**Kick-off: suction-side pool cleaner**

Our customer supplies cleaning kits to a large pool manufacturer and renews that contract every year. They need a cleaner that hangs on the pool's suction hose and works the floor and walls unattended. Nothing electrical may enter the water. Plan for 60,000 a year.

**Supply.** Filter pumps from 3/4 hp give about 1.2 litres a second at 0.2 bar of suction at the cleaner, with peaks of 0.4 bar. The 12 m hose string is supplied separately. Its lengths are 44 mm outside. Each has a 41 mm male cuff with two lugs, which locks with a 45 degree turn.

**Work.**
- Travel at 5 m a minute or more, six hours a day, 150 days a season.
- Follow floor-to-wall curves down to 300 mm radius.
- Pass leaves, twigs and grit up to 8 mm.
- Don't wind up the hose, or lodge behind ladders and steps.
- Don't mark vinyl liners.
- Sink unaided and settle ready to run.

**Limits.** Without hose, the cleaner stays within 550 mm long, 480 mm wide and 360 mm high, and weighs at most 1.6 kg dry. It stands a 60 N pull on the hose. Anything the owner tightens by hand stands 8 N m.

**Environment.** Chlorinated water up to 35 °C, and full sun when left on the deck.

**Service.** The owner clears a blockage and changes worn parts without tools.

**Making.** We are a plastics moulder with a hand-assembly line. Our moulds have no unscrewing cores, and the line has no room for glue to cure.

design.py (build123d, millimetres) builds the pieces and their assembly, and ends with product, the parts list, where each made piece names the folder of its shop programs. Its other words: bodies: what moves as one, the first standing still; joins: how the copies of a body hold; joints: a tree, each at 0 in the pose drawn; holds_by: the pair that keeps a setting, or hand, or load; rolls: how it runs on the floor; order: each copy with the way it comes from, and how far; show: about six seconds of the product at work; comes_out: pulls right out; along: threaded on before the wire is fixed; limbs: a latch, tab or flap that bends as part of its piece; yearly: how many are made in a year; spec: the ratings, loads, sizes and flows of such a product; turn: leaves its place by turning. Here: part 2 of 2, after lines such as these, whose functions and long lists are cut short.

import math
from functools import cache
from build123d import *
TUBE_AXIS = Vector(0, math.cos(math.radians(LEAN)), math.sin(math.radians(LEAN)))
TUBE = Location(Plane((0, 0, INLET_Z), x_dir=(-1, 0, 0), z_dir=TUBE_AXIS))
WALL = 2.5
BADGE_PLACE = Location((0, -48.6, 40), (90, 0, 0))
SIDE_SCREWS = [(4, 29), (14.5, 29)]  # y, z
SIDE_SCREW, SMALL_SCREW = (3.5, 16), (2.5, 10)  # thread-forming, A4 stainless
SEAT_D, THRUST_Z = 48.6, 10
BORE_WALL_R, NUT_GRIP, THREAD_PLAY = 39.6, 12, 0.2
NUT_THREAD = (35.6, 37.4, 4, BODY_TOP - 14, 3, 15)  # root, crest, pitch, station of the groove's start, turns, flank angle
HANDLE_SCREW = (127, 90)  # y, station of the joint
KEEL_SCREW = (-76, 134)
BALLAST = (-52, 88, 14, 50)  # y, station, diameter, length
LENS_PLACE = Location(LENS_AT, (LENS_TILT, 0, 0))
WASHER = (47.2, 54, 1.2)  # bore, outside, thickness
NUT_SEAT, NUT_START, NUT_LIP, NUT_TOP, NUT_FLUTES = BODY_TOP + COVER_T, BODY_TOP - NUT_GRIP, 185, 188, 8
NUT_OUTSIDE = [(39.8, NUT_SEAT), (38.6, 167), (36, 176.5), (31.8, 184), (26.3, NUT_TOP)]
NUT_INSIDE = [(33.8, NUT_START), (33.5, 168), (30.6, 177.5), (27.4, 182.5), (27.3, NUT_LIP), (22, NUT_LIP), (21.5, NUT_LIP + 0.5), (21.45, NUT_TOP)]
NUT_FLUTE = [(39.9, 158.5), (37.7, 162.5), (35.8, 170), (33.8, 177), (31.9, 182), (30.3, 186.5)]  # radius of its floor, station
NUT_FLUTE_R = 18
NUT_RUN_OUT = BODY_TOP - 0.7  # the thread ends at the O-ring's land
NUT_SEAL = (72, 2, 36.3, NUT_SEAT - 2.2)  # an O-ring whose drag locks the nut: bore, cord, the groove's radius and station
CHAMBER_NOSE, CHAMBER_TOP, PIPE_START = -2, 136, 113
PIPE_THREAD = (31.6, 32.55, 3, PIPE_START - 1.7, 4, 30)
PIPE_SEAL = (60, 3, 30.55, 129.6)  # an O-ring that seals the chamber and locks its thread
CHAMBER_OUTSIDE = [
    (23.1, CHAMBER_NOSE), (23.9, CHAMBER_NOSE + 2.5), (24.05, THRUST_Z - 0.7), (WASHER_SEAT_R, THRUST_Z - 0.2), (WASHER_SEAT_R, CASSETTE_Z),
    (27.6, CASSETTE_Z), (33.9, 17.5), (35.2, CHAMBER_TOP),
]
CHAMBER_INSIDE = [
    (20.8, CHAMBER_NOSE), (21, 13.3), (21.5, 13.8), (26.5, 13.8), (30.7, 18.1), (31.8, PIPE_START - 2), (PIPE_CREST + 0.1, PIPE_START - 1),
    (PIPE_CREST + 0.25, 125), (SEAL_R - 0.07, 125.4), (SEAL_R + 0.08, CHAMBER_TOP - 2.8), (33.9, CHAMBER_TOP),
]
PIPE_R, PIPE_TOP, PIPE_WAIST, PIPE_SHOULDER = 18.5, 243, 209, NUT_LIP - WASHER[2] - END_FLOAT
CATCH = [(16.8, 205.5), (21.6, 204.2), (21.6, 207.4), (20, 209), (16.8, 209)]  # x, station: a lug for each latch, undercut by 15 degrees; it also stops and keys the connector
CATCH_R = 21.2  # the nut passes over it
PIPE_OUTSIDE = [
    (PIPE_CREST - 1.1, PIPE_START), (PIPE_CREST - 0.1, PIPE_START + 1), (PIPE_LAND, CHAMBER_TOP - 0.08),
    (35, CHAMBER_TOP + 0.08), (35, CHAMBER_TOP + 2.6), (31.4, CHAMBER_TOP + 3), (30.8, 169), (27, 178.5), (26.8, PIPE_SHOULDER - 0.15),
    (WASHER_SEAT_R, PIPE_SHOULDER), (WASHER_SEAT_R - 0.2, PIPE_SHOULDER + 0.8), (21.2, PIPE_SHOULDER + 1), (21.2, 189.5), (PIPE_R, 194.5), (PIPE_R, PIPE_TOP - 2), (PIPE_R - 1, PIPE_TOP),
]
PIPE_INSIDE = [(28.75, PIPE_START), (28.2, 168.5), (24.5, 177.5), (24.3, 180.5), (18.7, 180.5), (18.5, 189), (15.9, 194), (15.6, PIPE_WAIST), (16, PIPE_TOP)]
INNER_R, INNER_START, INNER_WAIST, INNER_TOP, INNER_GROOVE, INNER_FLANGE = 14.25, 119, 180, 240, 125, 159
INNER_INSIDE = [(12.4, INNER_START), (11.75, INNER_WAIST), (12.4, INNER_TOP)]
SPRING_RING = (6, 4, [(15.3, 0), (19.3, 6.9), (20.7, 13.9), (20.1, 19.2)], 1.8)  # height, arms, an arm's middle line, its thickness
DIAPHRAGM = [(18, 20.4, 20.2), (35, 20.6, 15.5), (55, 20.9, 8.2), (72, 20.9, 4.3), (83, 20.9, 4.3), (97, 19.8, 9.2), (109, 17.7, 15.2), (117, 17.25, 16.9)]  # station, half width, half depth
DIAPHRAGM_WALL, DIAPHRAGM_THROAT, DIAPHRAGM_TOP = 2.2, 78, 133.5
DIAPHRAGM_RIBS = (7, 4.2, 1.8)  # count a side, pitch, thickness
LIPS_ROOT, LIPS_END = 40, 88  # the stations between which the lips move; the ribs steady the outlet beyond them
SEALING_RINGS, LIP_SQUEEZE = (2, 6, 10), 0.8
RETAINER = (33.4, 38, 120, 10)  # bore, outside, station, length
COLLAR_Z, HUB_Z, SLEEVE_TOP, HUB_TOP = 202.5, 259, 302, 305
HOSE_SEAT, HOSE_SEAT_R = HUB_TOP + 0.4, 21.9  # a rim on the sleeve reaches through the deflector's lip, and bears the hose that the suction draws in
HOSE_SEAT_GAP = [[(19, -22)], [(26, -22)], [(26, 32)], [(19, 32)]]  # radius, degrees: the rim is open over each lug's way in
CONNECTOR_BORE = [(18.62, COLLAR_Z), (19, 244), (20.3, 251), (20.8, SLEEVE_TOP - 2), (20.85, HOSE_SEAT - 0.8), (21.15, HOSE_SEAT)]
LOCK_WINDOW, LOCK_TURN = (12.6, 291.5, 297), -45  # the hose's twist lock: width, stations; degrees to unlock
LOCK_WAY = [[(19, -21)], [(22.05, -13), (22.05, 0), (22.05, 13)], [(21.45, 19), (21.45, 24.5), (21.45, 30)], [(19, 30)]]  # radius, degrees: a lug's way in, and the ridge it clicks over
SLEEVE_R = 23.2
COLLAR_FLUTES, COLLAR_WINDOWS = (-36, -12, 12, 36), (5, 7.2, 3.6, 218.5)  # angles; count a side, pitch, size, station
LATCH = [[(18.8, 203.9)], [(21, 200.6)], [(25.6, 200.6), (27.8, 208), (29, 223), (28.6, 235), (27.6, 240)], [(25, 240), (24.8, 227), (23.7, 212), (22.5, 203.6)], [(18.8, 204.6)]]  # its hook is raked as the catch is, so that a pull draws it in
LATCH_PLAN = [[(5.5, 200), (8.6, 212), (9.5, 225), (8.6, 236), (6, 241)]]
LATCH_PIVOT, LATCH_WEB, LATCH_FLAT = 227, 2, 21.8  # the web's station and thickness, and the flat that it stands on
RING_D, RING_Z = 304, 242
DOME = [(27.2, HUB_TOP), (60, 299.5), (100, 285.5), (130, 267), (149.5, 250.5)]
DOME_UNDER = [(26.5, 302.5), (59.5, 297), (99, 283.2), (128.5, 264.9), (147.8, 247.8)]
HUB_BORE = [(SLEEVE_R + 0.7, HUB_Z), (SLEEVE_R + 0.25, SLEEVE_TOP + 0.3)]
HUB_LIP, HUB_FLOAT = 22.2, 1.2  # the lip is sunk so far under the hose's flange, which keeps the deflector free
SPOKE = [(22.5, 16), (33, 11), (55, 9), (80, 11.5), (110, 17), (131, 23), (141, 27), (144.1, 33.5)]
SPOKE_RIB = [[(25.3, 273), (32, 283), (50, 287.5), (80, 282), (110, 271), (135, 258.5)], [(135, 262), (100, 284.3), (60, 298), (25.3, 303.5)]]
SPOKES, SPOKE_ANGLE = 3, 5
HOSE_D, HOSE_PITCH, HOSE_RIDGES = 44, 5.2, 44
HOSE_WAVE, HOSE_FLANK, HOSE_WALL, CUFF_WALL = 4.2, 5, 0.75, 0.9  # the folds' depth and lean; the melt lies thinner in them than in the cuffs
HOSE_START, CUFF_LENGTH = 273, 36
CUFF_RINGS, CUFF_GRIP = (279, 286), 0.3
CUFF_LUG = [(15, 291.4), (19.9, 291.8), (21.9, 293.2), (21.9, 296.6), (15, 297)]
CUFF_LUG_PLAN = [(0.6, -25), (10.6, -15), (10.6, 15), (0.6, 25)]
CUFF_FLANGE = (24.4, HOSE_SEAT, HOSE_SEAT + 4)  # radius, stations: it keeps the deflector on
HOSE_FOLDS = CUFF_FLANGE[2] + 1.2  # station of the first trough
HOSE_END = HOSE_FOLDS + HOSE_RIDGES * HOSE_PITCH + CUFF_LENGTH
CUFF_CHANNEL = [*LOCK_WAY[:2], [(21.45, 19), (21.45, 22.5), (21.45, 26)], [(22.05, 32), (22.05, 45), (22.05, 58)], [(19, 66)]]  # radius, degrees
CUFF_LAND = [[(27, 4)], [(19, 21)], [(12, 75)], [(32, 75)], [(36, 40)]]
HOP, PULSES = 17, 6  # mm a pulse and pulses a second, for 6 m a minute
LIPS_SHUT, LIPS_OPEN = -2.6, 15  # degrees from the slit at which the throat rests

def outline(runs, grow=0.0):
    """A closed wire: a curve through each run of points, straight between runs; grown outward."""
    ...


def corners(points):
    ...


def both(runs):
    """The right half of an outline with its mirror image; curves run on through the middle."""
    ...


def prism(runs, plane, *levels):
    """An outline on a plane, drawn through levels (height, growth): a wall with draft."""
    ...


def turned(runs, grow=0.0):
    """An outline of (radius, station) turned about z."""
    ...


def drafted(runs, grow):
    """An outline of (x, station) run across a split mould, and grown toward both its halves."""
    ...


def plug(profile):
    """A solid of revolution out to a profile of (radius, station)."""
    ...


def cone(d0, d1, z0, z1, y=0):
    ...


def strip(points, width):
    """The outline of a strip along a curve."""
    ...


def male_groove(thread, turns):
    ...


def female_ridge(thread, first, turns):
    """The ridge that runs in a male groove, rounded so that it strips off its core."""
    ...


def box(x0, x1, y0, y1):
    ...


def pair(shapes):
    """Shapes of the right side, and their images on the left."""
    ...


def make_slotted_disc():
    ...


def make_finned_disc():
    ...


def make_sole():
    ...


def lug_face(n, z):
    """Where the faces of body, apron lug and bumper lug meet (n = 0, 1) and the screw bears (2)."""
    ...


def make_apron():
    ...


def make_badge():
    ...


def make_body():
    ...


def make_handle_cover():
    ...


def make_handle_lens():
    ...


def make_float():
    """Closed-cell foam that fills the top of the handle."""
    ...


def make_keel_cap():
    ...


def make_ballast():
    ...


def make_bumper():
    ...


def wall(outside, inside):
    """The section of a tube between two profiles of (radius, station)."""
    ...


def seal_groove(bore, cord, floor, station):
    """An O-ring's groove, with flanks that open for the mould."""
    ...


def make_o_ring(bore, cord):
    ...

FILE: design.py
def make_chamber():
    with BuildPart() as chamber:
        revolve(wall(CHAMBER_OUTSIDE, CHAMBER_INSIDE), Axis.Z)
        add(female_ridge(PIPE_THREAD, 0.9, PIPE_THREAD[4] - 1))
    return chamber.part


def make_outer_pipe():
    with BuildPart() as pipe:
        revolve(wall(PIPE_OUTSIDE, PIPE_INSIDE), Axis.Z)
        add([*male_groove(PIPE_THREAD, PIPE_THREAD[4]), seal_groove(*PIPE_SEAL)], mode=Mode.SUBTRACT)
        add(pair([drafted(corners(CATCH), -0.2) & turned(box(PIPE_R - 1, CATCH_R, NUT_TOP, PIPE_TOP))]))
    return pipe.part


def make_inner_pipe():
    r, groove, flange, bead = INNER_R, INNER_GROOVE, INNER_FLANGE, INNER_FLANGE + SPRING_RING[0]
    outside = [(r - 0.5, INNER_START), (r, INNER_START + 1), (r, groove - 1.6), (r - 0.6, groove - 1), (r - 0.6, groove + 1), (r, groove + 1.6),
               (r, flange - 2.4), (r + 1.8, flange - 2), (r + 1.8, flange - 0.2), (r, flange),
               (r, bead), (r + 0.6, bead + 0.3), (r + 0.6, bead + 0.8), (r, bead + 3), (r, INNER_TOP - 1), (r - 0.5, INNER_TOP)]
    with BuildPart() as pipe:
        revolve(wall(outside, INNER_INSIDE), Axis.Z)
    return pipe.part


def make_compression_ring():
    """A slit ring whose four springy arms centre the inner pipe, and let the suction past to the chamber."""
    high, arms, line, thick = SPRING_RING
    with BuildPart() as ring:
        revolve(wall([(INNER_R + 2.3, 0), (INNER_R + 2.2, high)], [(INNER_R + 0.12, 0), (INNER_R + 0.19, high)]), Axis.Z)
        with PolarLocations(0, arms):
            add(prism(strip(line, thick), Plane.XY, (0, 0), (high, -0.07)))
        add(Rot(0, 0, -30) * prism(box(12, 17, -1, 1), Plane.XY, (0, 0), (high, 0.07)), mode=Mode.SUBTRACT)
    return ring.part


def throat(inset):
    """Two flat lips between two half-round folds, so that no crease is moulded in."""
    sections = []
    for s, a, b in DIAPHRAGM:
        with BuildSketch() as section:
            SlotOverall(2 * (a - inset), 2 * (b - inset))
        sections.append(Pos(0, 0, s) * section.wire())
    return Solid.make_loft(sections)


@cache
def diaphragm_bore():
    (s0, r0, _), (s1, r1, _) = DIAPHRAGM[0], DIAPHRAGM[-1]
    r0, r1, r, bead = r0 - DIAPHRAGM_WALL, r1 - DIAPHRAGM_WALL, INNER_R, INNER_GROOVE
    inlet = plug([(r0 + 1.5, CHAMBER_NOSE - 3), (r0 + 0.3, CHAMBER_NOSE), (r0 + 0.1, s0)])
    outlet = plug([(r - 1, s1), (r - 1, INNER_START), (r, INNER_START), (r, bead - 1.6), (r - 0.6, bead - 1), (r - 0.6, bead + 1), (r, bead + 1.6), (r, DIAPHRAGM_TOP)])
    return inlet + throat(DIAPHRAGM_WALL) + outlet


@cache
def diaphragm_skin():
    (s0, r0, _), (s1, r1, _) = DIAPHRAGM[0], DIAPHRAGM[-1]
    rings = [p for s in SEALING_RINGS for p in ((r0, s - 1.2), (r0 + 1.2, s - 0.3), (r0 + 1.2, s + 0.3), (r0, s + 1.2))]
    count, pitch, thick = DIAPHRAGM_RIBS
    low, high = RETAINER[2], sum(RETAINER[2:])  # the groove that keeps the retaining ring
    with BuildPart() as skin:
        add(plug([(22.8, CHAMBER_NOSE - 3), (23.4, CHAMBER_NOSE - 2), (23.4, CHAMBER_NOSE + LIP_SQUEEZE), (r0, CHAMBER_NOSE + LIP_SQUEEZE), *rings, (r0, 13.3), (21.9, 14), (21.9, 15), (r0 + 0.3, s0)]))
        add(throat(0))
        add(plug([(r1 + 1.2, s1), (r1 + 1.2, low), (r1, low), (r1, high), (r1 + 0.6, high + 0.3), (r1 + 0.6, high + 1.2), (r1 - 0.8, DIAPHRAGM_TOP)]))
        with BuildSketch(Plane.XY.offset(LIPS_END + 1)):
            with GridLocations(pitch, 1, count, 1):
                Rectangle(thick, 40)
        ribs = extrude(amount=s1 - LIPS_END, mode=Mode.PRIVATE)
        add(ribs & plug([(4, LIPS_END), (15.5, LIPS_END + 7), (r1 + 0.8, 102), (r1 + 0.8, s1 + 2)]))
    return skin.part


def make_diaphragm():
    """A pinch valve: suction in the chamber pulls its throat open, and the rushing water shuts it."""
    with BuildPart() as valve:
        add(diaphragm_skin())
        add(diaphragm_bore(), mode=Mode.SUBTRACT)
    return valve.part


def make_retaining_ring():
    bore, outside, _, length = RETAINER
    with BuildPart() as ring:
        revolve(wall([(outside / 2, 0), (outside / 2 - 0.12, length)], [(bore / 2 + 1, 0), (bore / 2, 1.6), (bore / 2 - 0.1, length)]), Axis.Z)
    return ring.part


def make_thrust_washer():
    bore, outside, thick = WASHER
    with BuildPart() as washer:
        with BuildSketch():
            Circle(outside / 2)
            Circle(bore / 2, mode=Mode.SUBTRACT)
        extrude(amount=thick)
    return washer.part


def make_release_nut():
    root, crest, _, _, turns, _ = NUT_THREAD
    with BuildPart() as nut:
        with BuildSketch(Plane.XZ):
            with BuildLine():
                Spline(*NUT_OUTSIDE)
                Polyline(NUT_OUTSIDE[-1], *NUT_INSIDE[::-1], (root - 0.1, NUT_START), (crest, NUT_START + 1.6), (crest, NUT_SEAT), NUT_OUTSIDE[0])
            make_face()
        revolve(axis=Axis.Z)
        *full, last = male_groove(NUT_THREAD, turns + 1)
        add([*full, last & cone(2 * crest + 2, 2 * crest + 2, NUT_START, NUT_RUN_OUT), seal_groove(*NUT_SEAL)], mode=Mode.SUBTRACT)
        flute = Solid.make_loft([Wire([Pos(x + NUT_FLUTE_R, 0, s) * Edge.make_circle(NUT_FLUTE_R)]) for x, s in NUT_FLUTE])
        with PolarLocations(0, NUT_FLUTES, start_angle=180 / NUT_FLUTES):
            add(flute, mode=Mode.SUBTRACT)
    return nut.part


# Quick connector, deflector and hose

def polar(runs):
    """Runs of (radius, degrees from +y) as runs of (x, y)."""
    return [[(-r * math.sin(math.radians(a)), r * math.cos(math.radians(a))) for r, a in run] for run in runs]


def lock_ways():
    """Two grooves down the socket, for the hose's lugs."""
    way = prism(polar(LOCK_WAY), Plane.XY, (LOCK_WINDOW[1] - 0.4, 0), (SLEEVE_TOP + 1, 0.12))
    gap = prism(polar(HOSE_SEAT_GAP), Plane.XY, (SLEEVE_TOP, 0), (HOSE_SEAT + 1, 0.2))
    return [Rot(0, 0, LOCK_TURN + side) * (way + gap) for side in (0, 180)]


def latch_bay():
    """The flat behind a latch, and the notch that takes the pipe's catch."""
    x, top = CATCH[-1]
    return drafted(corners([(x - 0.2, COLLAR_Z - 1), (x - 0.2, top + 0.1), (LATCH_FLAT, top + 0.1), (LATCH_FLAT, PIPE_TOP - 3), (25, PIPE_TOP + 2), (25, COLLAR_Z - 1)]), 0.2)


def latch():
    """A rocker on a web that bends."""
    side = Solid.make_loft([Plane.XZ.offset(y) * outline(LATCH, grow) for y, grow in ((-10, -0.25), (0, 0), (10, -0.25))], ruled=True)
    web = prism(box(LATCH_FLAT - 1, 26.6, LATCH_PIVOT - LATCH_WEB / 2, LATCH_PIVOT + LATCH_WEB / 2), Plane.XZ, (-5.5, -0.1), (0, 0), (5.5, -0.1))
    return (side & Solid.extrude(Face(Plane.YZ * outline(both(LATCH_PLAN))), (40, 0, 0))) + web


def make_quick_connector():
    """Its two latches let go when their tails are pinched."""
    count, pitch, size, station = COLLAR_WINDOWS
    with BuildPart() as connector:
        with BuildSketch(Plane.XZ):
            with BuildLine():
                Polyline((SLEEVE_R - 0.3, SLEEVE_TOP), (HOSE_SEAT_R, SLEEVE_TOP), (HOSE_SEAT_R - 0.06, HOSE_SEAT), *CONNECTOR_BORE[::-1], (21.8, COLLAR_Z + 0.4), (23.2, COLLAR_Z + 5), (23.8, station - 1.6), (22.6, station - 1.3), (23, HUB_Z - 14))
                Spline((23, HUB_Z - 14), (25, HUB_Z - 9), (25.9, HUB_Z - 0.25))
                Polyline((25.9, HUB_Z - 0.25), (SLEEVE_R, HUB_Z + 0.05), (SLEEVE_R, SLEEVE_TOP - 0.6), (SLEEVE_R - 0.3, SLEEVE_TOP))
            make_face()
        revolve(axis=Axis.Z)
        for side in (90, 270):
            with Locations([Rot(0, 0, side + a) * Pos(27.2, 0, (COLLAR_Z + station) / 2 - 1.1) for a in COLLAR_FLUTES]):
                Cylinder(5, station - COLLAR_Z, mode=Mode.SUBTRACT)
            with Locations([Rot(0, 0, side + a) * Pos(33.6, 0, HUB_Z - 6.5) for a in (-45, -15, 15, 45)]):
                Sphere(10, mode=Mode.SUBTRACT)
        xs = [(k - (count - 1) / 2) * pitch for k in range(count)]
        windows = [prism(box(x - size / 2, x + size / 2, station - 0.6, station + size - 0.6), Plane.XZ, (-30, 0.3), (0, -0.2), (30, 0.3)) for x in xs]
        add(Compound(windows) - cone(40.4, 40.4, station - 10, station + 10), mode=Mode.SUBTRACT)
        width, low, high = LOCK_WINDOW
        add(prism(box(-width / 2, width / 2, low, high), Plane.XZ, (-30, 0.1), (0, -0.2), (30, 0.1)), mode=Mode.SUBTRACT)
        add([*lock_ways(), *pair([latch_bay()])], mode=Mode.SUBTRACT)
        add(pair([latch()]))
    return connector.part


def deflector_windows():
    """The openings between the spokes, and the lip's bore and recess."""
    def turn(p, angle):
        q = Vector(p).rotate(Axis.Z, angle)
        return q.X, q.Y

    def arc(p, q, steps):
        sweep = math.degrees(math.atan2(q[1], q[0]) - math.atan2(p[1], p[0]))
        return [p, *(turn(p, sweep * k / steps) for k in range(1, steps)), q]

    near, far = SPOKE, [turn((x, -y), 360 / SPOKES) for x, y in SPOKE[::-1]]
    window = prism([near, arc(near[-1], far[0], 8), far, arc(far[-1], near[0], 4)], Plane.XY, (RING_Z - 2, -0.1), (HUB_TOP + 2, 0.55))
    floor, r = HOSE_SEAT - HUB_FLOAT, CUFF_FLANGE[0]
    lip = plug([(HUB_LIP, SLEEVE_TOP - 1), (HUB_LIP + 0.06, floor), (r, floor), (r + 0.1, HUB_TOP + 1)])
    return [Rot(0, 0, 360 * k / SPOKES) * window for k in range(SPOKES)] + [lip]


@cache
def deflector_top():
    """The deflector as its upper mould half forms it."""
    r = RING_D / 2
    return turned([DOME, *corners([(r - 0.5, RING_Z + 4), (r, RING_Z), (0, RING_Z), (0, HUB_TOP)])])


@cache
def deflector_room():
    """All under the dome, less the hub and the spokes' ribs."""
    under = turned([DOME_UNDER[::-1], *corners([(26, HUB_Z), *HUB_BORE, (0, HUB_BORE[1][1]), (0, RING_Z - 5), (RING_D / 2 - 2.6, RING_Z - 5)])])
    rib = Solid.extrude(Face(Plane.XZ.offset(-4) * outline(SPOKE_RIB)), (0, -8, 0))
    rib &= prism(box(20, 150, -1.35, 1.35), Plane.XY, (255, -0.25), (HUB_TOP, 0.25))
    return under - [Rot(0, 0, 360 * k / SPOKES) * rib for k in range(SPOKES)]


def make_deflector():
    with BuildPart() as ring:
        add(deflector_top())
        add(deflector_room(), mode=Mode.SUBTRACT)
        add(deflector_windows(), mode=Mode.SUBTRACT)
    return ring.part


def socket_r(station):
    """The connector's tapered socket for the hose."""
    (r0, s0), (r1, s1) = CONNECTOR_BORE[2:4]
    return r0 + (r1 - r0) * (station - s0) / (s1 - s0)


def cuff_locks(grow, over):
    """The female cuff's two L-shaped channels, at the stations of the connector's lock."""
    _, low, high = LOCK_WINDOW
    mouth = HUB_TOP + over
    beyond = lambda inner, outer: corners([(10, inner), (30, outer), (30, mouth + 5), (10, mouth + 5)])
    channel = prism(polar(CUFF_CHANNEL), Plane.XY, (low - 5, grow), (mouth, grow)) & turned(beyond(low - 1, low + 1), grow)
    land = prism(polar(CUFF_LAND), Plane.XY, (low, -grow), (mouth + 1, -grow)) & turned(beyond(high + 0.5, high - 0.7), -grow)
    return [Location((0, 0, HOSE_END - HUB_TOP), (0, 0, LOCK_TURN / 2 + side)) * (channel - land) for side in (0, 180)]


def hose_form(bore=False, over=0.0):
    """The hose's outside or its bore: a male cuff with two rings, two lugs and a flange, the folds, and a female cuff that takes the next section's male one."""
    inset, skin = (CUFF_WALL, HOSE_WALL) if bore else (0, 0)
    r, low, high = CUFF_FLANGE
    male = [(socket_r(s) + rise - inset, s + step) for s in CUFF_RINGS for rise, step in ((-0.6, -3), (CUFF_GRIP, -1), (CUFF_GRIP, 1), (-0.6, 3))]
    flange = [(20.3 - inset, low - 0.3 + 0.4 * inset), (20.6 - 0.4 * inset, low + inset), (r - 0.8 - 0.4 * inset, low + 0.1 + inset), (r - inset, (low + high) / 2), (r - 0.8 - 0.4 * inset, high - 0.2 - inset)]
    socket = [(socket_r(HOSE_START), HOSE_START - 1), (socket_r(HUB_TOP - 2), HUB_TOP - 2), (21.3, HUB_TOP), *[(21.3, HUB_TOP + over)] * (over > 0)]
    female = [(x + CUFF_WALL - inset, s + HOSE_END - HUB_TOP) for x, s in socket]
    sin, cos = math.sin(math.radians(HOSE_FLANK)), math.cos(math.radians(HOSE_FLANK))
    bend = (HOSE_PITCH / 2 * cos - HOSE_WAVE * sin) / (2 - 2 * sin)  # a fold's radius in the middle of the wall

    def fold(k):
        """Three points of a trough (even k) or a crest."""
        way = 1 if k % 2 else -1
        radius, tip, s = bend + way * (HOSE_WALL / 2 - skin), HOSE_D / 2 - skin - HOSE_WAVE * (way < 0), HOSE_FOLDS + k * HOSE_PITCH / 2
        return [(tip - way * radius * (1 - sin), s - radius * cos), (tip, s), (tip - way * radius * (1 - sin), s + radius * cos)]

    folds = [fold(k) for k in range(2 * HOSE_RIDGES + 1)]
    with BuildPart() as form:
        with BuildSketch(Plane.XZ):
            with BuildLine():
                Polyline(folds[-1][2], *female, (0, HOSE_END + over), (0, HOSE_START - over), (19.7 - inset, HOSE_START - over), *male, *flange, folds[0][0])
                for points in folds:
                    ThreePointArc(*points)
                for a, b in zip(folds, folds[1:]):
                    Line(a[2], b[0])
            make_face()
        revolve(axis=Axis.Z)
        add(turned(corners(CUFF_LUG), -inset) & prism(both(corners(CUFF_LUG_PLAN)), Plane.XY, (HOSE_START, -inset), (HUB_TOP, -inset)))
        add(cuff_locks(CUFF_WALL - inset, over))
    return form.part


def make_hose():
    with BuildPart() as hose:
        add(hose_form())
        add(hose_form(True, 1), mode=Mode.SUBTRACT)
    return hose.part


def make_screw(d, length):
    """A pan-head screw for plastics, with its cross recess."""
    head, high = 1.89 * d, 0.83 * d
    with BuildPart() as screw:
        add(plug([(0.1 * d, -length), (d / 2, 0.8 * d - length), (d / 2, 0), (head / 2, 0), (head / 2, 0.58 * high), (0.34 * head, high)]))
        with Locations((0, 0, high)):
            for angle in (0, 90):
                Box(0.9 * d, 0.2 * d, 0.9 * d, rotation=(0, 0, angle), mode=Mode.SUBTRACT)
    return screw.part


if __name__ == "__main__":
    side_screw, small_screw, washer = make_screw(*SIDE_SCREW), make_screw(*SMALL_SCREW), make_thrust_washer()
    assembly = Compound(children=[
        make_sole(),  # Sole-1
        make_finned_disc(),  # Finned disc-1
        make_slotted_disc(),  # Slotted disc-1
        make_apron(),  # Apron-1
        BADGE_PLACE * make_badge(),  # Badge-1
        TUBE * make_body(),  # Body-1
        TUBE * make_bumper(),  # Bumper-1
        *[Location((side * lug_face(2, z), y, z), (0, side * 90, 0)) * side_screw for side in (1, -1) for y, z in SIDE_SCREWS],  # Side screw
        TUBE * make_float(),  # Float-1
        TUBE * make_handle_cover(),  # Handle cover-1
        TUBE * Location((0, HANDLE_SCREW[0], HANDLE_SCREW[1] - WALL), (180, 0, 0)) * small_screw,  # Cover screw-1
        LENS_PLACE * make_handle_lens(),  # Handle lens-1
        TUBE * Pos(0, *BALLAST[:2]) * make_ballast(),  # Ballast-1
        TUBE * make_keel_cap(),  # Keel cap-1
        TUBE * Pos(0, KEEL_SCREW[0], KEEL_SCREW[1] + 2.2) * small_screw,  # Cover screw-2
        *[TUBE * Pos(0, 0, s) * washer for s in (THRUST_Z, PIPE_SHOULDER)],  # Thrust washer
        TUBE * make_chamber(),  # Cassette chamber-1
        TUBE * make_diaphragm(),  # Diaphragm-1
        TUBE * make_inner_pipe(),  # Inner pipe-1
        TUBE * Pos(0, 0, RETAINER[2]) * make_retaining_ring(),  # Retaining ring-1
        TUBE * Pos(0, 0, INNER_FLANGE) * make_compression_ring(),  # Compression ring-1
        TUBE * make_outer_pipe(),  # Outer pipe-1
        TUBE * Pos(0, 0, PIPE_SEAL[3]) * make_o_ring(*PIPE_SEAL[:2]),  # Chamber O-ring-1
        TUBE * make_release_nut(),  # Release nut-1
        TUBE * Pos(0, 0, NUT_SEAL[3]) * make_o_ring(*NUT_SEAL[:2]),  # Nut O-ring-1
        TUBE * make_quick_connector(),  # Quick connector-1
        TUBE * Rot(0, 0, SPOKE_ANGLE) * make_deflector(),  # Deflector-1
        TUBE * make_hose(),  # Hose-1
    ])

NAVY, AZURE, GREY, BLACK = "#1f449e plastic", "#2483de plastic", "#b9bcc0 plastic", "#17181a plastic"
UP, DOWN = list(TUBE_AXIS), list(-TUBE_AXIS)
FRONT = list((TUBE * Pos(0, 1, 0)).position - TUBE.position)


def spot(y, station):
    return list((TUBE * Pos(0, y, station)).position)


def made(folder, material, finish, **more):
    return {"folder": folder, "material": material, "finish": finish, **more}


def put(copies, way, travel):
    return {"put": copies.split(", "), "from": way, "travel": travel}


def screw_on(copy, thread, grip, travel):
    return {"put": [copy], "path": [list(TUBE_AXIS * grip), list(TUBE_AXIS * travel)], "lead": thread[2], "at": spot(0, 0)}


def hop(n):
    """One pulse: the throat opens, then snaps shut and kicks the head on, while hose and ring turn and the discs ride over a bump."""
    lips = lambda angle: {"upper lip": angle, "lower lip": angle}
    bump = lambda middle, high: high * max(0, 1 - abs(n - middle) / 5)
    others = {"roll": HOP * n, "swivel": 7.5 * n, "deflector": 15 * n, "finned disc flex": bump(8, 30), "slotted disc flex": bump(18, 45)}
    return [{"move": lips(LIPS_OPEN), "seconds": 0.5 / PULSES}, {"move": {**lips(LIPS_SHUT), **others}, "seconds": 0.5 / PULSES}]


# There are no cables: the pool's pump is the only supply, about 1.2 litres a second.
product = {
    "name": "Suction-side pool cleaner",
    "yearly": 60000,
    "pieces": {
        "Sole": made("sole", "TPU", GREY),  # a hard grade, 60 Shore D
        "Finned disc": made("finned_disc", "TPU", GREY),
        "Slotted disc": made("slotted_disc", "TPU", "#4673bf plastic"),
        "Apron": made("apron", "ASA", NAVY),
        "Badge": made("badge", "PP", "#3a3a3c plastic"),
        "Body": made("body", "ASA", NAVY),
        "Bumper": made("bumper", "ASA", NAVY),
        "Float": made("float", "foam", "white plastic"),
        "Handle cover": made("handle_cover", "ASA", GREY),
        "Handle lens": made("handle_lens", "acrylic", "#7f9be0 plastic"),
        "Ballast": made("ballast", "stainless steel 316", "stainless steel"),
        "Keel cap": made("keel_cap", "ASA", NAVY),
        "Thrust washer": made("thrust_washer", "HDPE", "white plastic"),
        "Cassette chamber": made("cassette_chamber", "PP", BLACK),
        "Diaphragm": made("diaphragm", "silicone", "#f2df3a plastic"),
        "Inner pipe": made("inner_pipe", "PP", "white plastic"),
        "Retaining ring": made("retaining_ring", "PP", "white plastic"),
        "Compression ring": made("compression_ring", "PP", BLACK, flexible=True),
        "Outer pipe": made("outer_pipe", "ASA", BLACK),
        "Release nut": made("release_nut", "PP", "#ffdc00 plastic"),
        "Quick connector": made("quick_connector", "PP", AZURE),
        "Deflector": made("deflector", "PP", AZURE),
        "Hose": made("hose", "LDPE", "#a3c6e8 plastic", flexible=True),
        "Side screw": {"bought": "TAPPING 3.5x16", "finish": "stainless steel", "material": "stainless steel 316"},
        "Cover screw": {"bought": "TAPPING 2.5x10", "finish": "stainless steel", "material": "stainless steel 316"},
        "Chamber O-ring": {"bought": "ORING 60x3", "finish": "black rubber", "material": "rubber EPDM"},  # 50 Shore A
        "Nut O-ring": {"bought": "ORING 72x2", "finish": "black rubber", "material": "rubber EPDM"},  # 50 Shore A, so that a hand turns the nut
    },
    "bodies": {
        "head": ["Body-1"],
        "cassette": ["Cassette chamber-1", "Diaphragm-1", "Inner pipe-1", "Retaining ring-1", "Compression ring-1", "Outer pipe-1", "Chamber O-ring-1", "Thrust washer-1", "Thrust washer-2", "Quick connector-1", "Hose-1"],
        "nut": ["Release nut-1", "Nut O-ring-1"],
        "deflector": ["Deflector-1"],
    },
    "joins": [
        ["Sole-1", "Apron-1", "snap"], ["Badge-1", "Apron-1", "snap"], ["Bumper-1", "Body-1", "snap"],
        ["Handle lens-1", "Handle cover-1", "weld"],  # ultrasonic; the ridge that melts is left out
        ["Diaphragm-1", "Inner pipe-1", "snap"], ["Retaining ring-1", "Diaphragm-1", "press"], ["Diaphragm-1", "Cassette chamber-1", "snap"],
        ["Compression ring-1", "Inner pipe-1", "snap"], ["Thrust washer-1", "Cassette chamber-1", "snap"], ["Quick connector-1", "Outer pipe-1", "snap"],
        ["Hose-1", "Quick connector-1", "snap"],  # a twist lock that clicks home
    ],
    "joints": [
        {"name": "swivel", "type": "hinge", "on": "head", "moves": "cassette", "at": spot(0, NUT_TOP), "axis": UP},
        {"name": "deflector", "type": "hinge", "on": "cassette", "moves": "deflector", "at": spot(0, HUB_Z), "axis": UP},
        {"name": "release", "type": "screw", "on": "head", "moves": "nut", "at": spot(0, NUT_SEAT), "axis": UP, "pitch": NUT_THREAD[2], "range": [0, 360 * NUT_GRIP / NUT_THREAD[2]], "comes_out": True, "holds_by": ["Nut O-ring-1", "Handle cover-1"]},
    ],
    "limbs": [
        {"name": "upper lip", "of": "Diaphragm-1", "box": [[-15, 0, LIPS_ROOT], [15, 22, LIPS_END]], "at": [0, 12, LIPS_ROOT], "axis": [-1, 0, 0], "range": [LIPS_SHUT, LIPS_OPEN]},
        {"name": "lower lip", "of": "Diaphragm-1", "box": [[-15, -22, LIPS_ROOT], [15, 0, LIPS_END]], "at": [0, -12, LIPS_ROOT], "axis": [1, 0, 0], "range": [LIPS_SHUT, LIPS_OPEN]},
        {"name": "slotted disc flex", "of": "Slotted disc-1", "box": [[-220, -220, -1], [220, -125, 20]], "at": [0, -125, 2], "axis": [-1, 0, 0], "range": [0, 90]},
        {"name": "finned disc flex", "of": "Finned disc-1", "box": [[-158, 116, -1], [158, 235, 35]], "at": [0, 116, 5], "axis": [1, 0, 0], "range": [0, 52]},  # up to the keel; the head tilts for the rest of the way onto a wall
    ],

    "order": [
        put("Sole-1", [0, 0, 1], 30),
        put("Finned disc-1", [0, 0, 1], 40),
        put("Slotted disc-1", [0, 0, 1], 40),
        {"group": "head", "steps": [
            {"put": ["Body-1"]},
            put("Float-1", UP, 90), put("Handle cover-1", UP, 90), put("Cover screw-1", DOWN, 60), put("Handle lens-1", [0, -0.33, 0.94], 20),
            put("Ballast-1", UP, 80), put("Keel cap-1", UP, 80), put("Cover screw-2", UP, 30),
            put("Apron-1", DOWN, 60), put("Badge-1", [0, -1, 0], 15), put("Bumper-1", FRONT, 110),
            put("Side screw-1, Side screw-2", [1, 0, 0], 65), put("Side screw-3, Side screw-4", [-1, 0, 0], 65),
        ]},
        put("@head", [0, 0, 1], 40),
        {"group": "cassette", "steps": [
            {"group": "core", "steps": [{"put": ["Inner pipe-1"]}, put("Diaphragm-1", DOWN, 30), put("Retaining ring-1", UP, 135)]},
            {"group": "pipe", "steps": [{"put": ["Outer pipe-1"]}, put("Chamber O-ring-1", DOWN, 25)]},
            {"put": ["Cassette chamber-1"]}, put("Thrust washer-1", DOWN, 20),
            put("@core", DOWN, 260), put("Compression ring-1", UP, 95), screw_on("@pipe", PIPE_THREAD, CHAMBER_TOP - PIPE_START, 118),
        ]},
        put("@cassette", UP, 190),
        put("Thrust washer-2", UP, 70),
        {"group": "nut", "steps": [{"put": ["Release nut-1"]}, put("Nut O-ring-1", DOWN, 20)]},
        screw_on("@nut", NUT_THREAD, NUT_GRIP, 103),
        put("Quick connector-1", UP, 55),
        put("Deflector-1", UP, 75),
        {**put("Hose-1", UP, 45), "turn": {"at": spot(0, 0), "axis": UP, "angle": LOCK_TURN}},
    ],
    "rolls": {"along": [0, 1, 0], "wheels": []},  # it has no wheels: it slides on its sole
    "show": [
        *[step for n in range(1, 4 * PULSES + 1) for step in hop(n)],
        {"move": {"upper lip": 0, "lower lip": 0, "release": 720}, "seconds": 1}, {"move": {"release": 0}, "seconds": 1},
    ],
    "spec": {
        "grams": 1400,
        "size": [430, None, None],
        # The pressure is a suction
        "flows": [{
            "of": "water", "bar": 0.2, "in": spot(0, CHAMBER_NOSE + 2), "out": spot(0, HOSE_END - 4),
            "open": {"upper lip": LIPS_OPEN, "lower lip": LIPS_OPEN}, "shut": {"upper lip": LIPS_SHUT, "lower lip": LIPS_SHUT},
        }],
    },
}
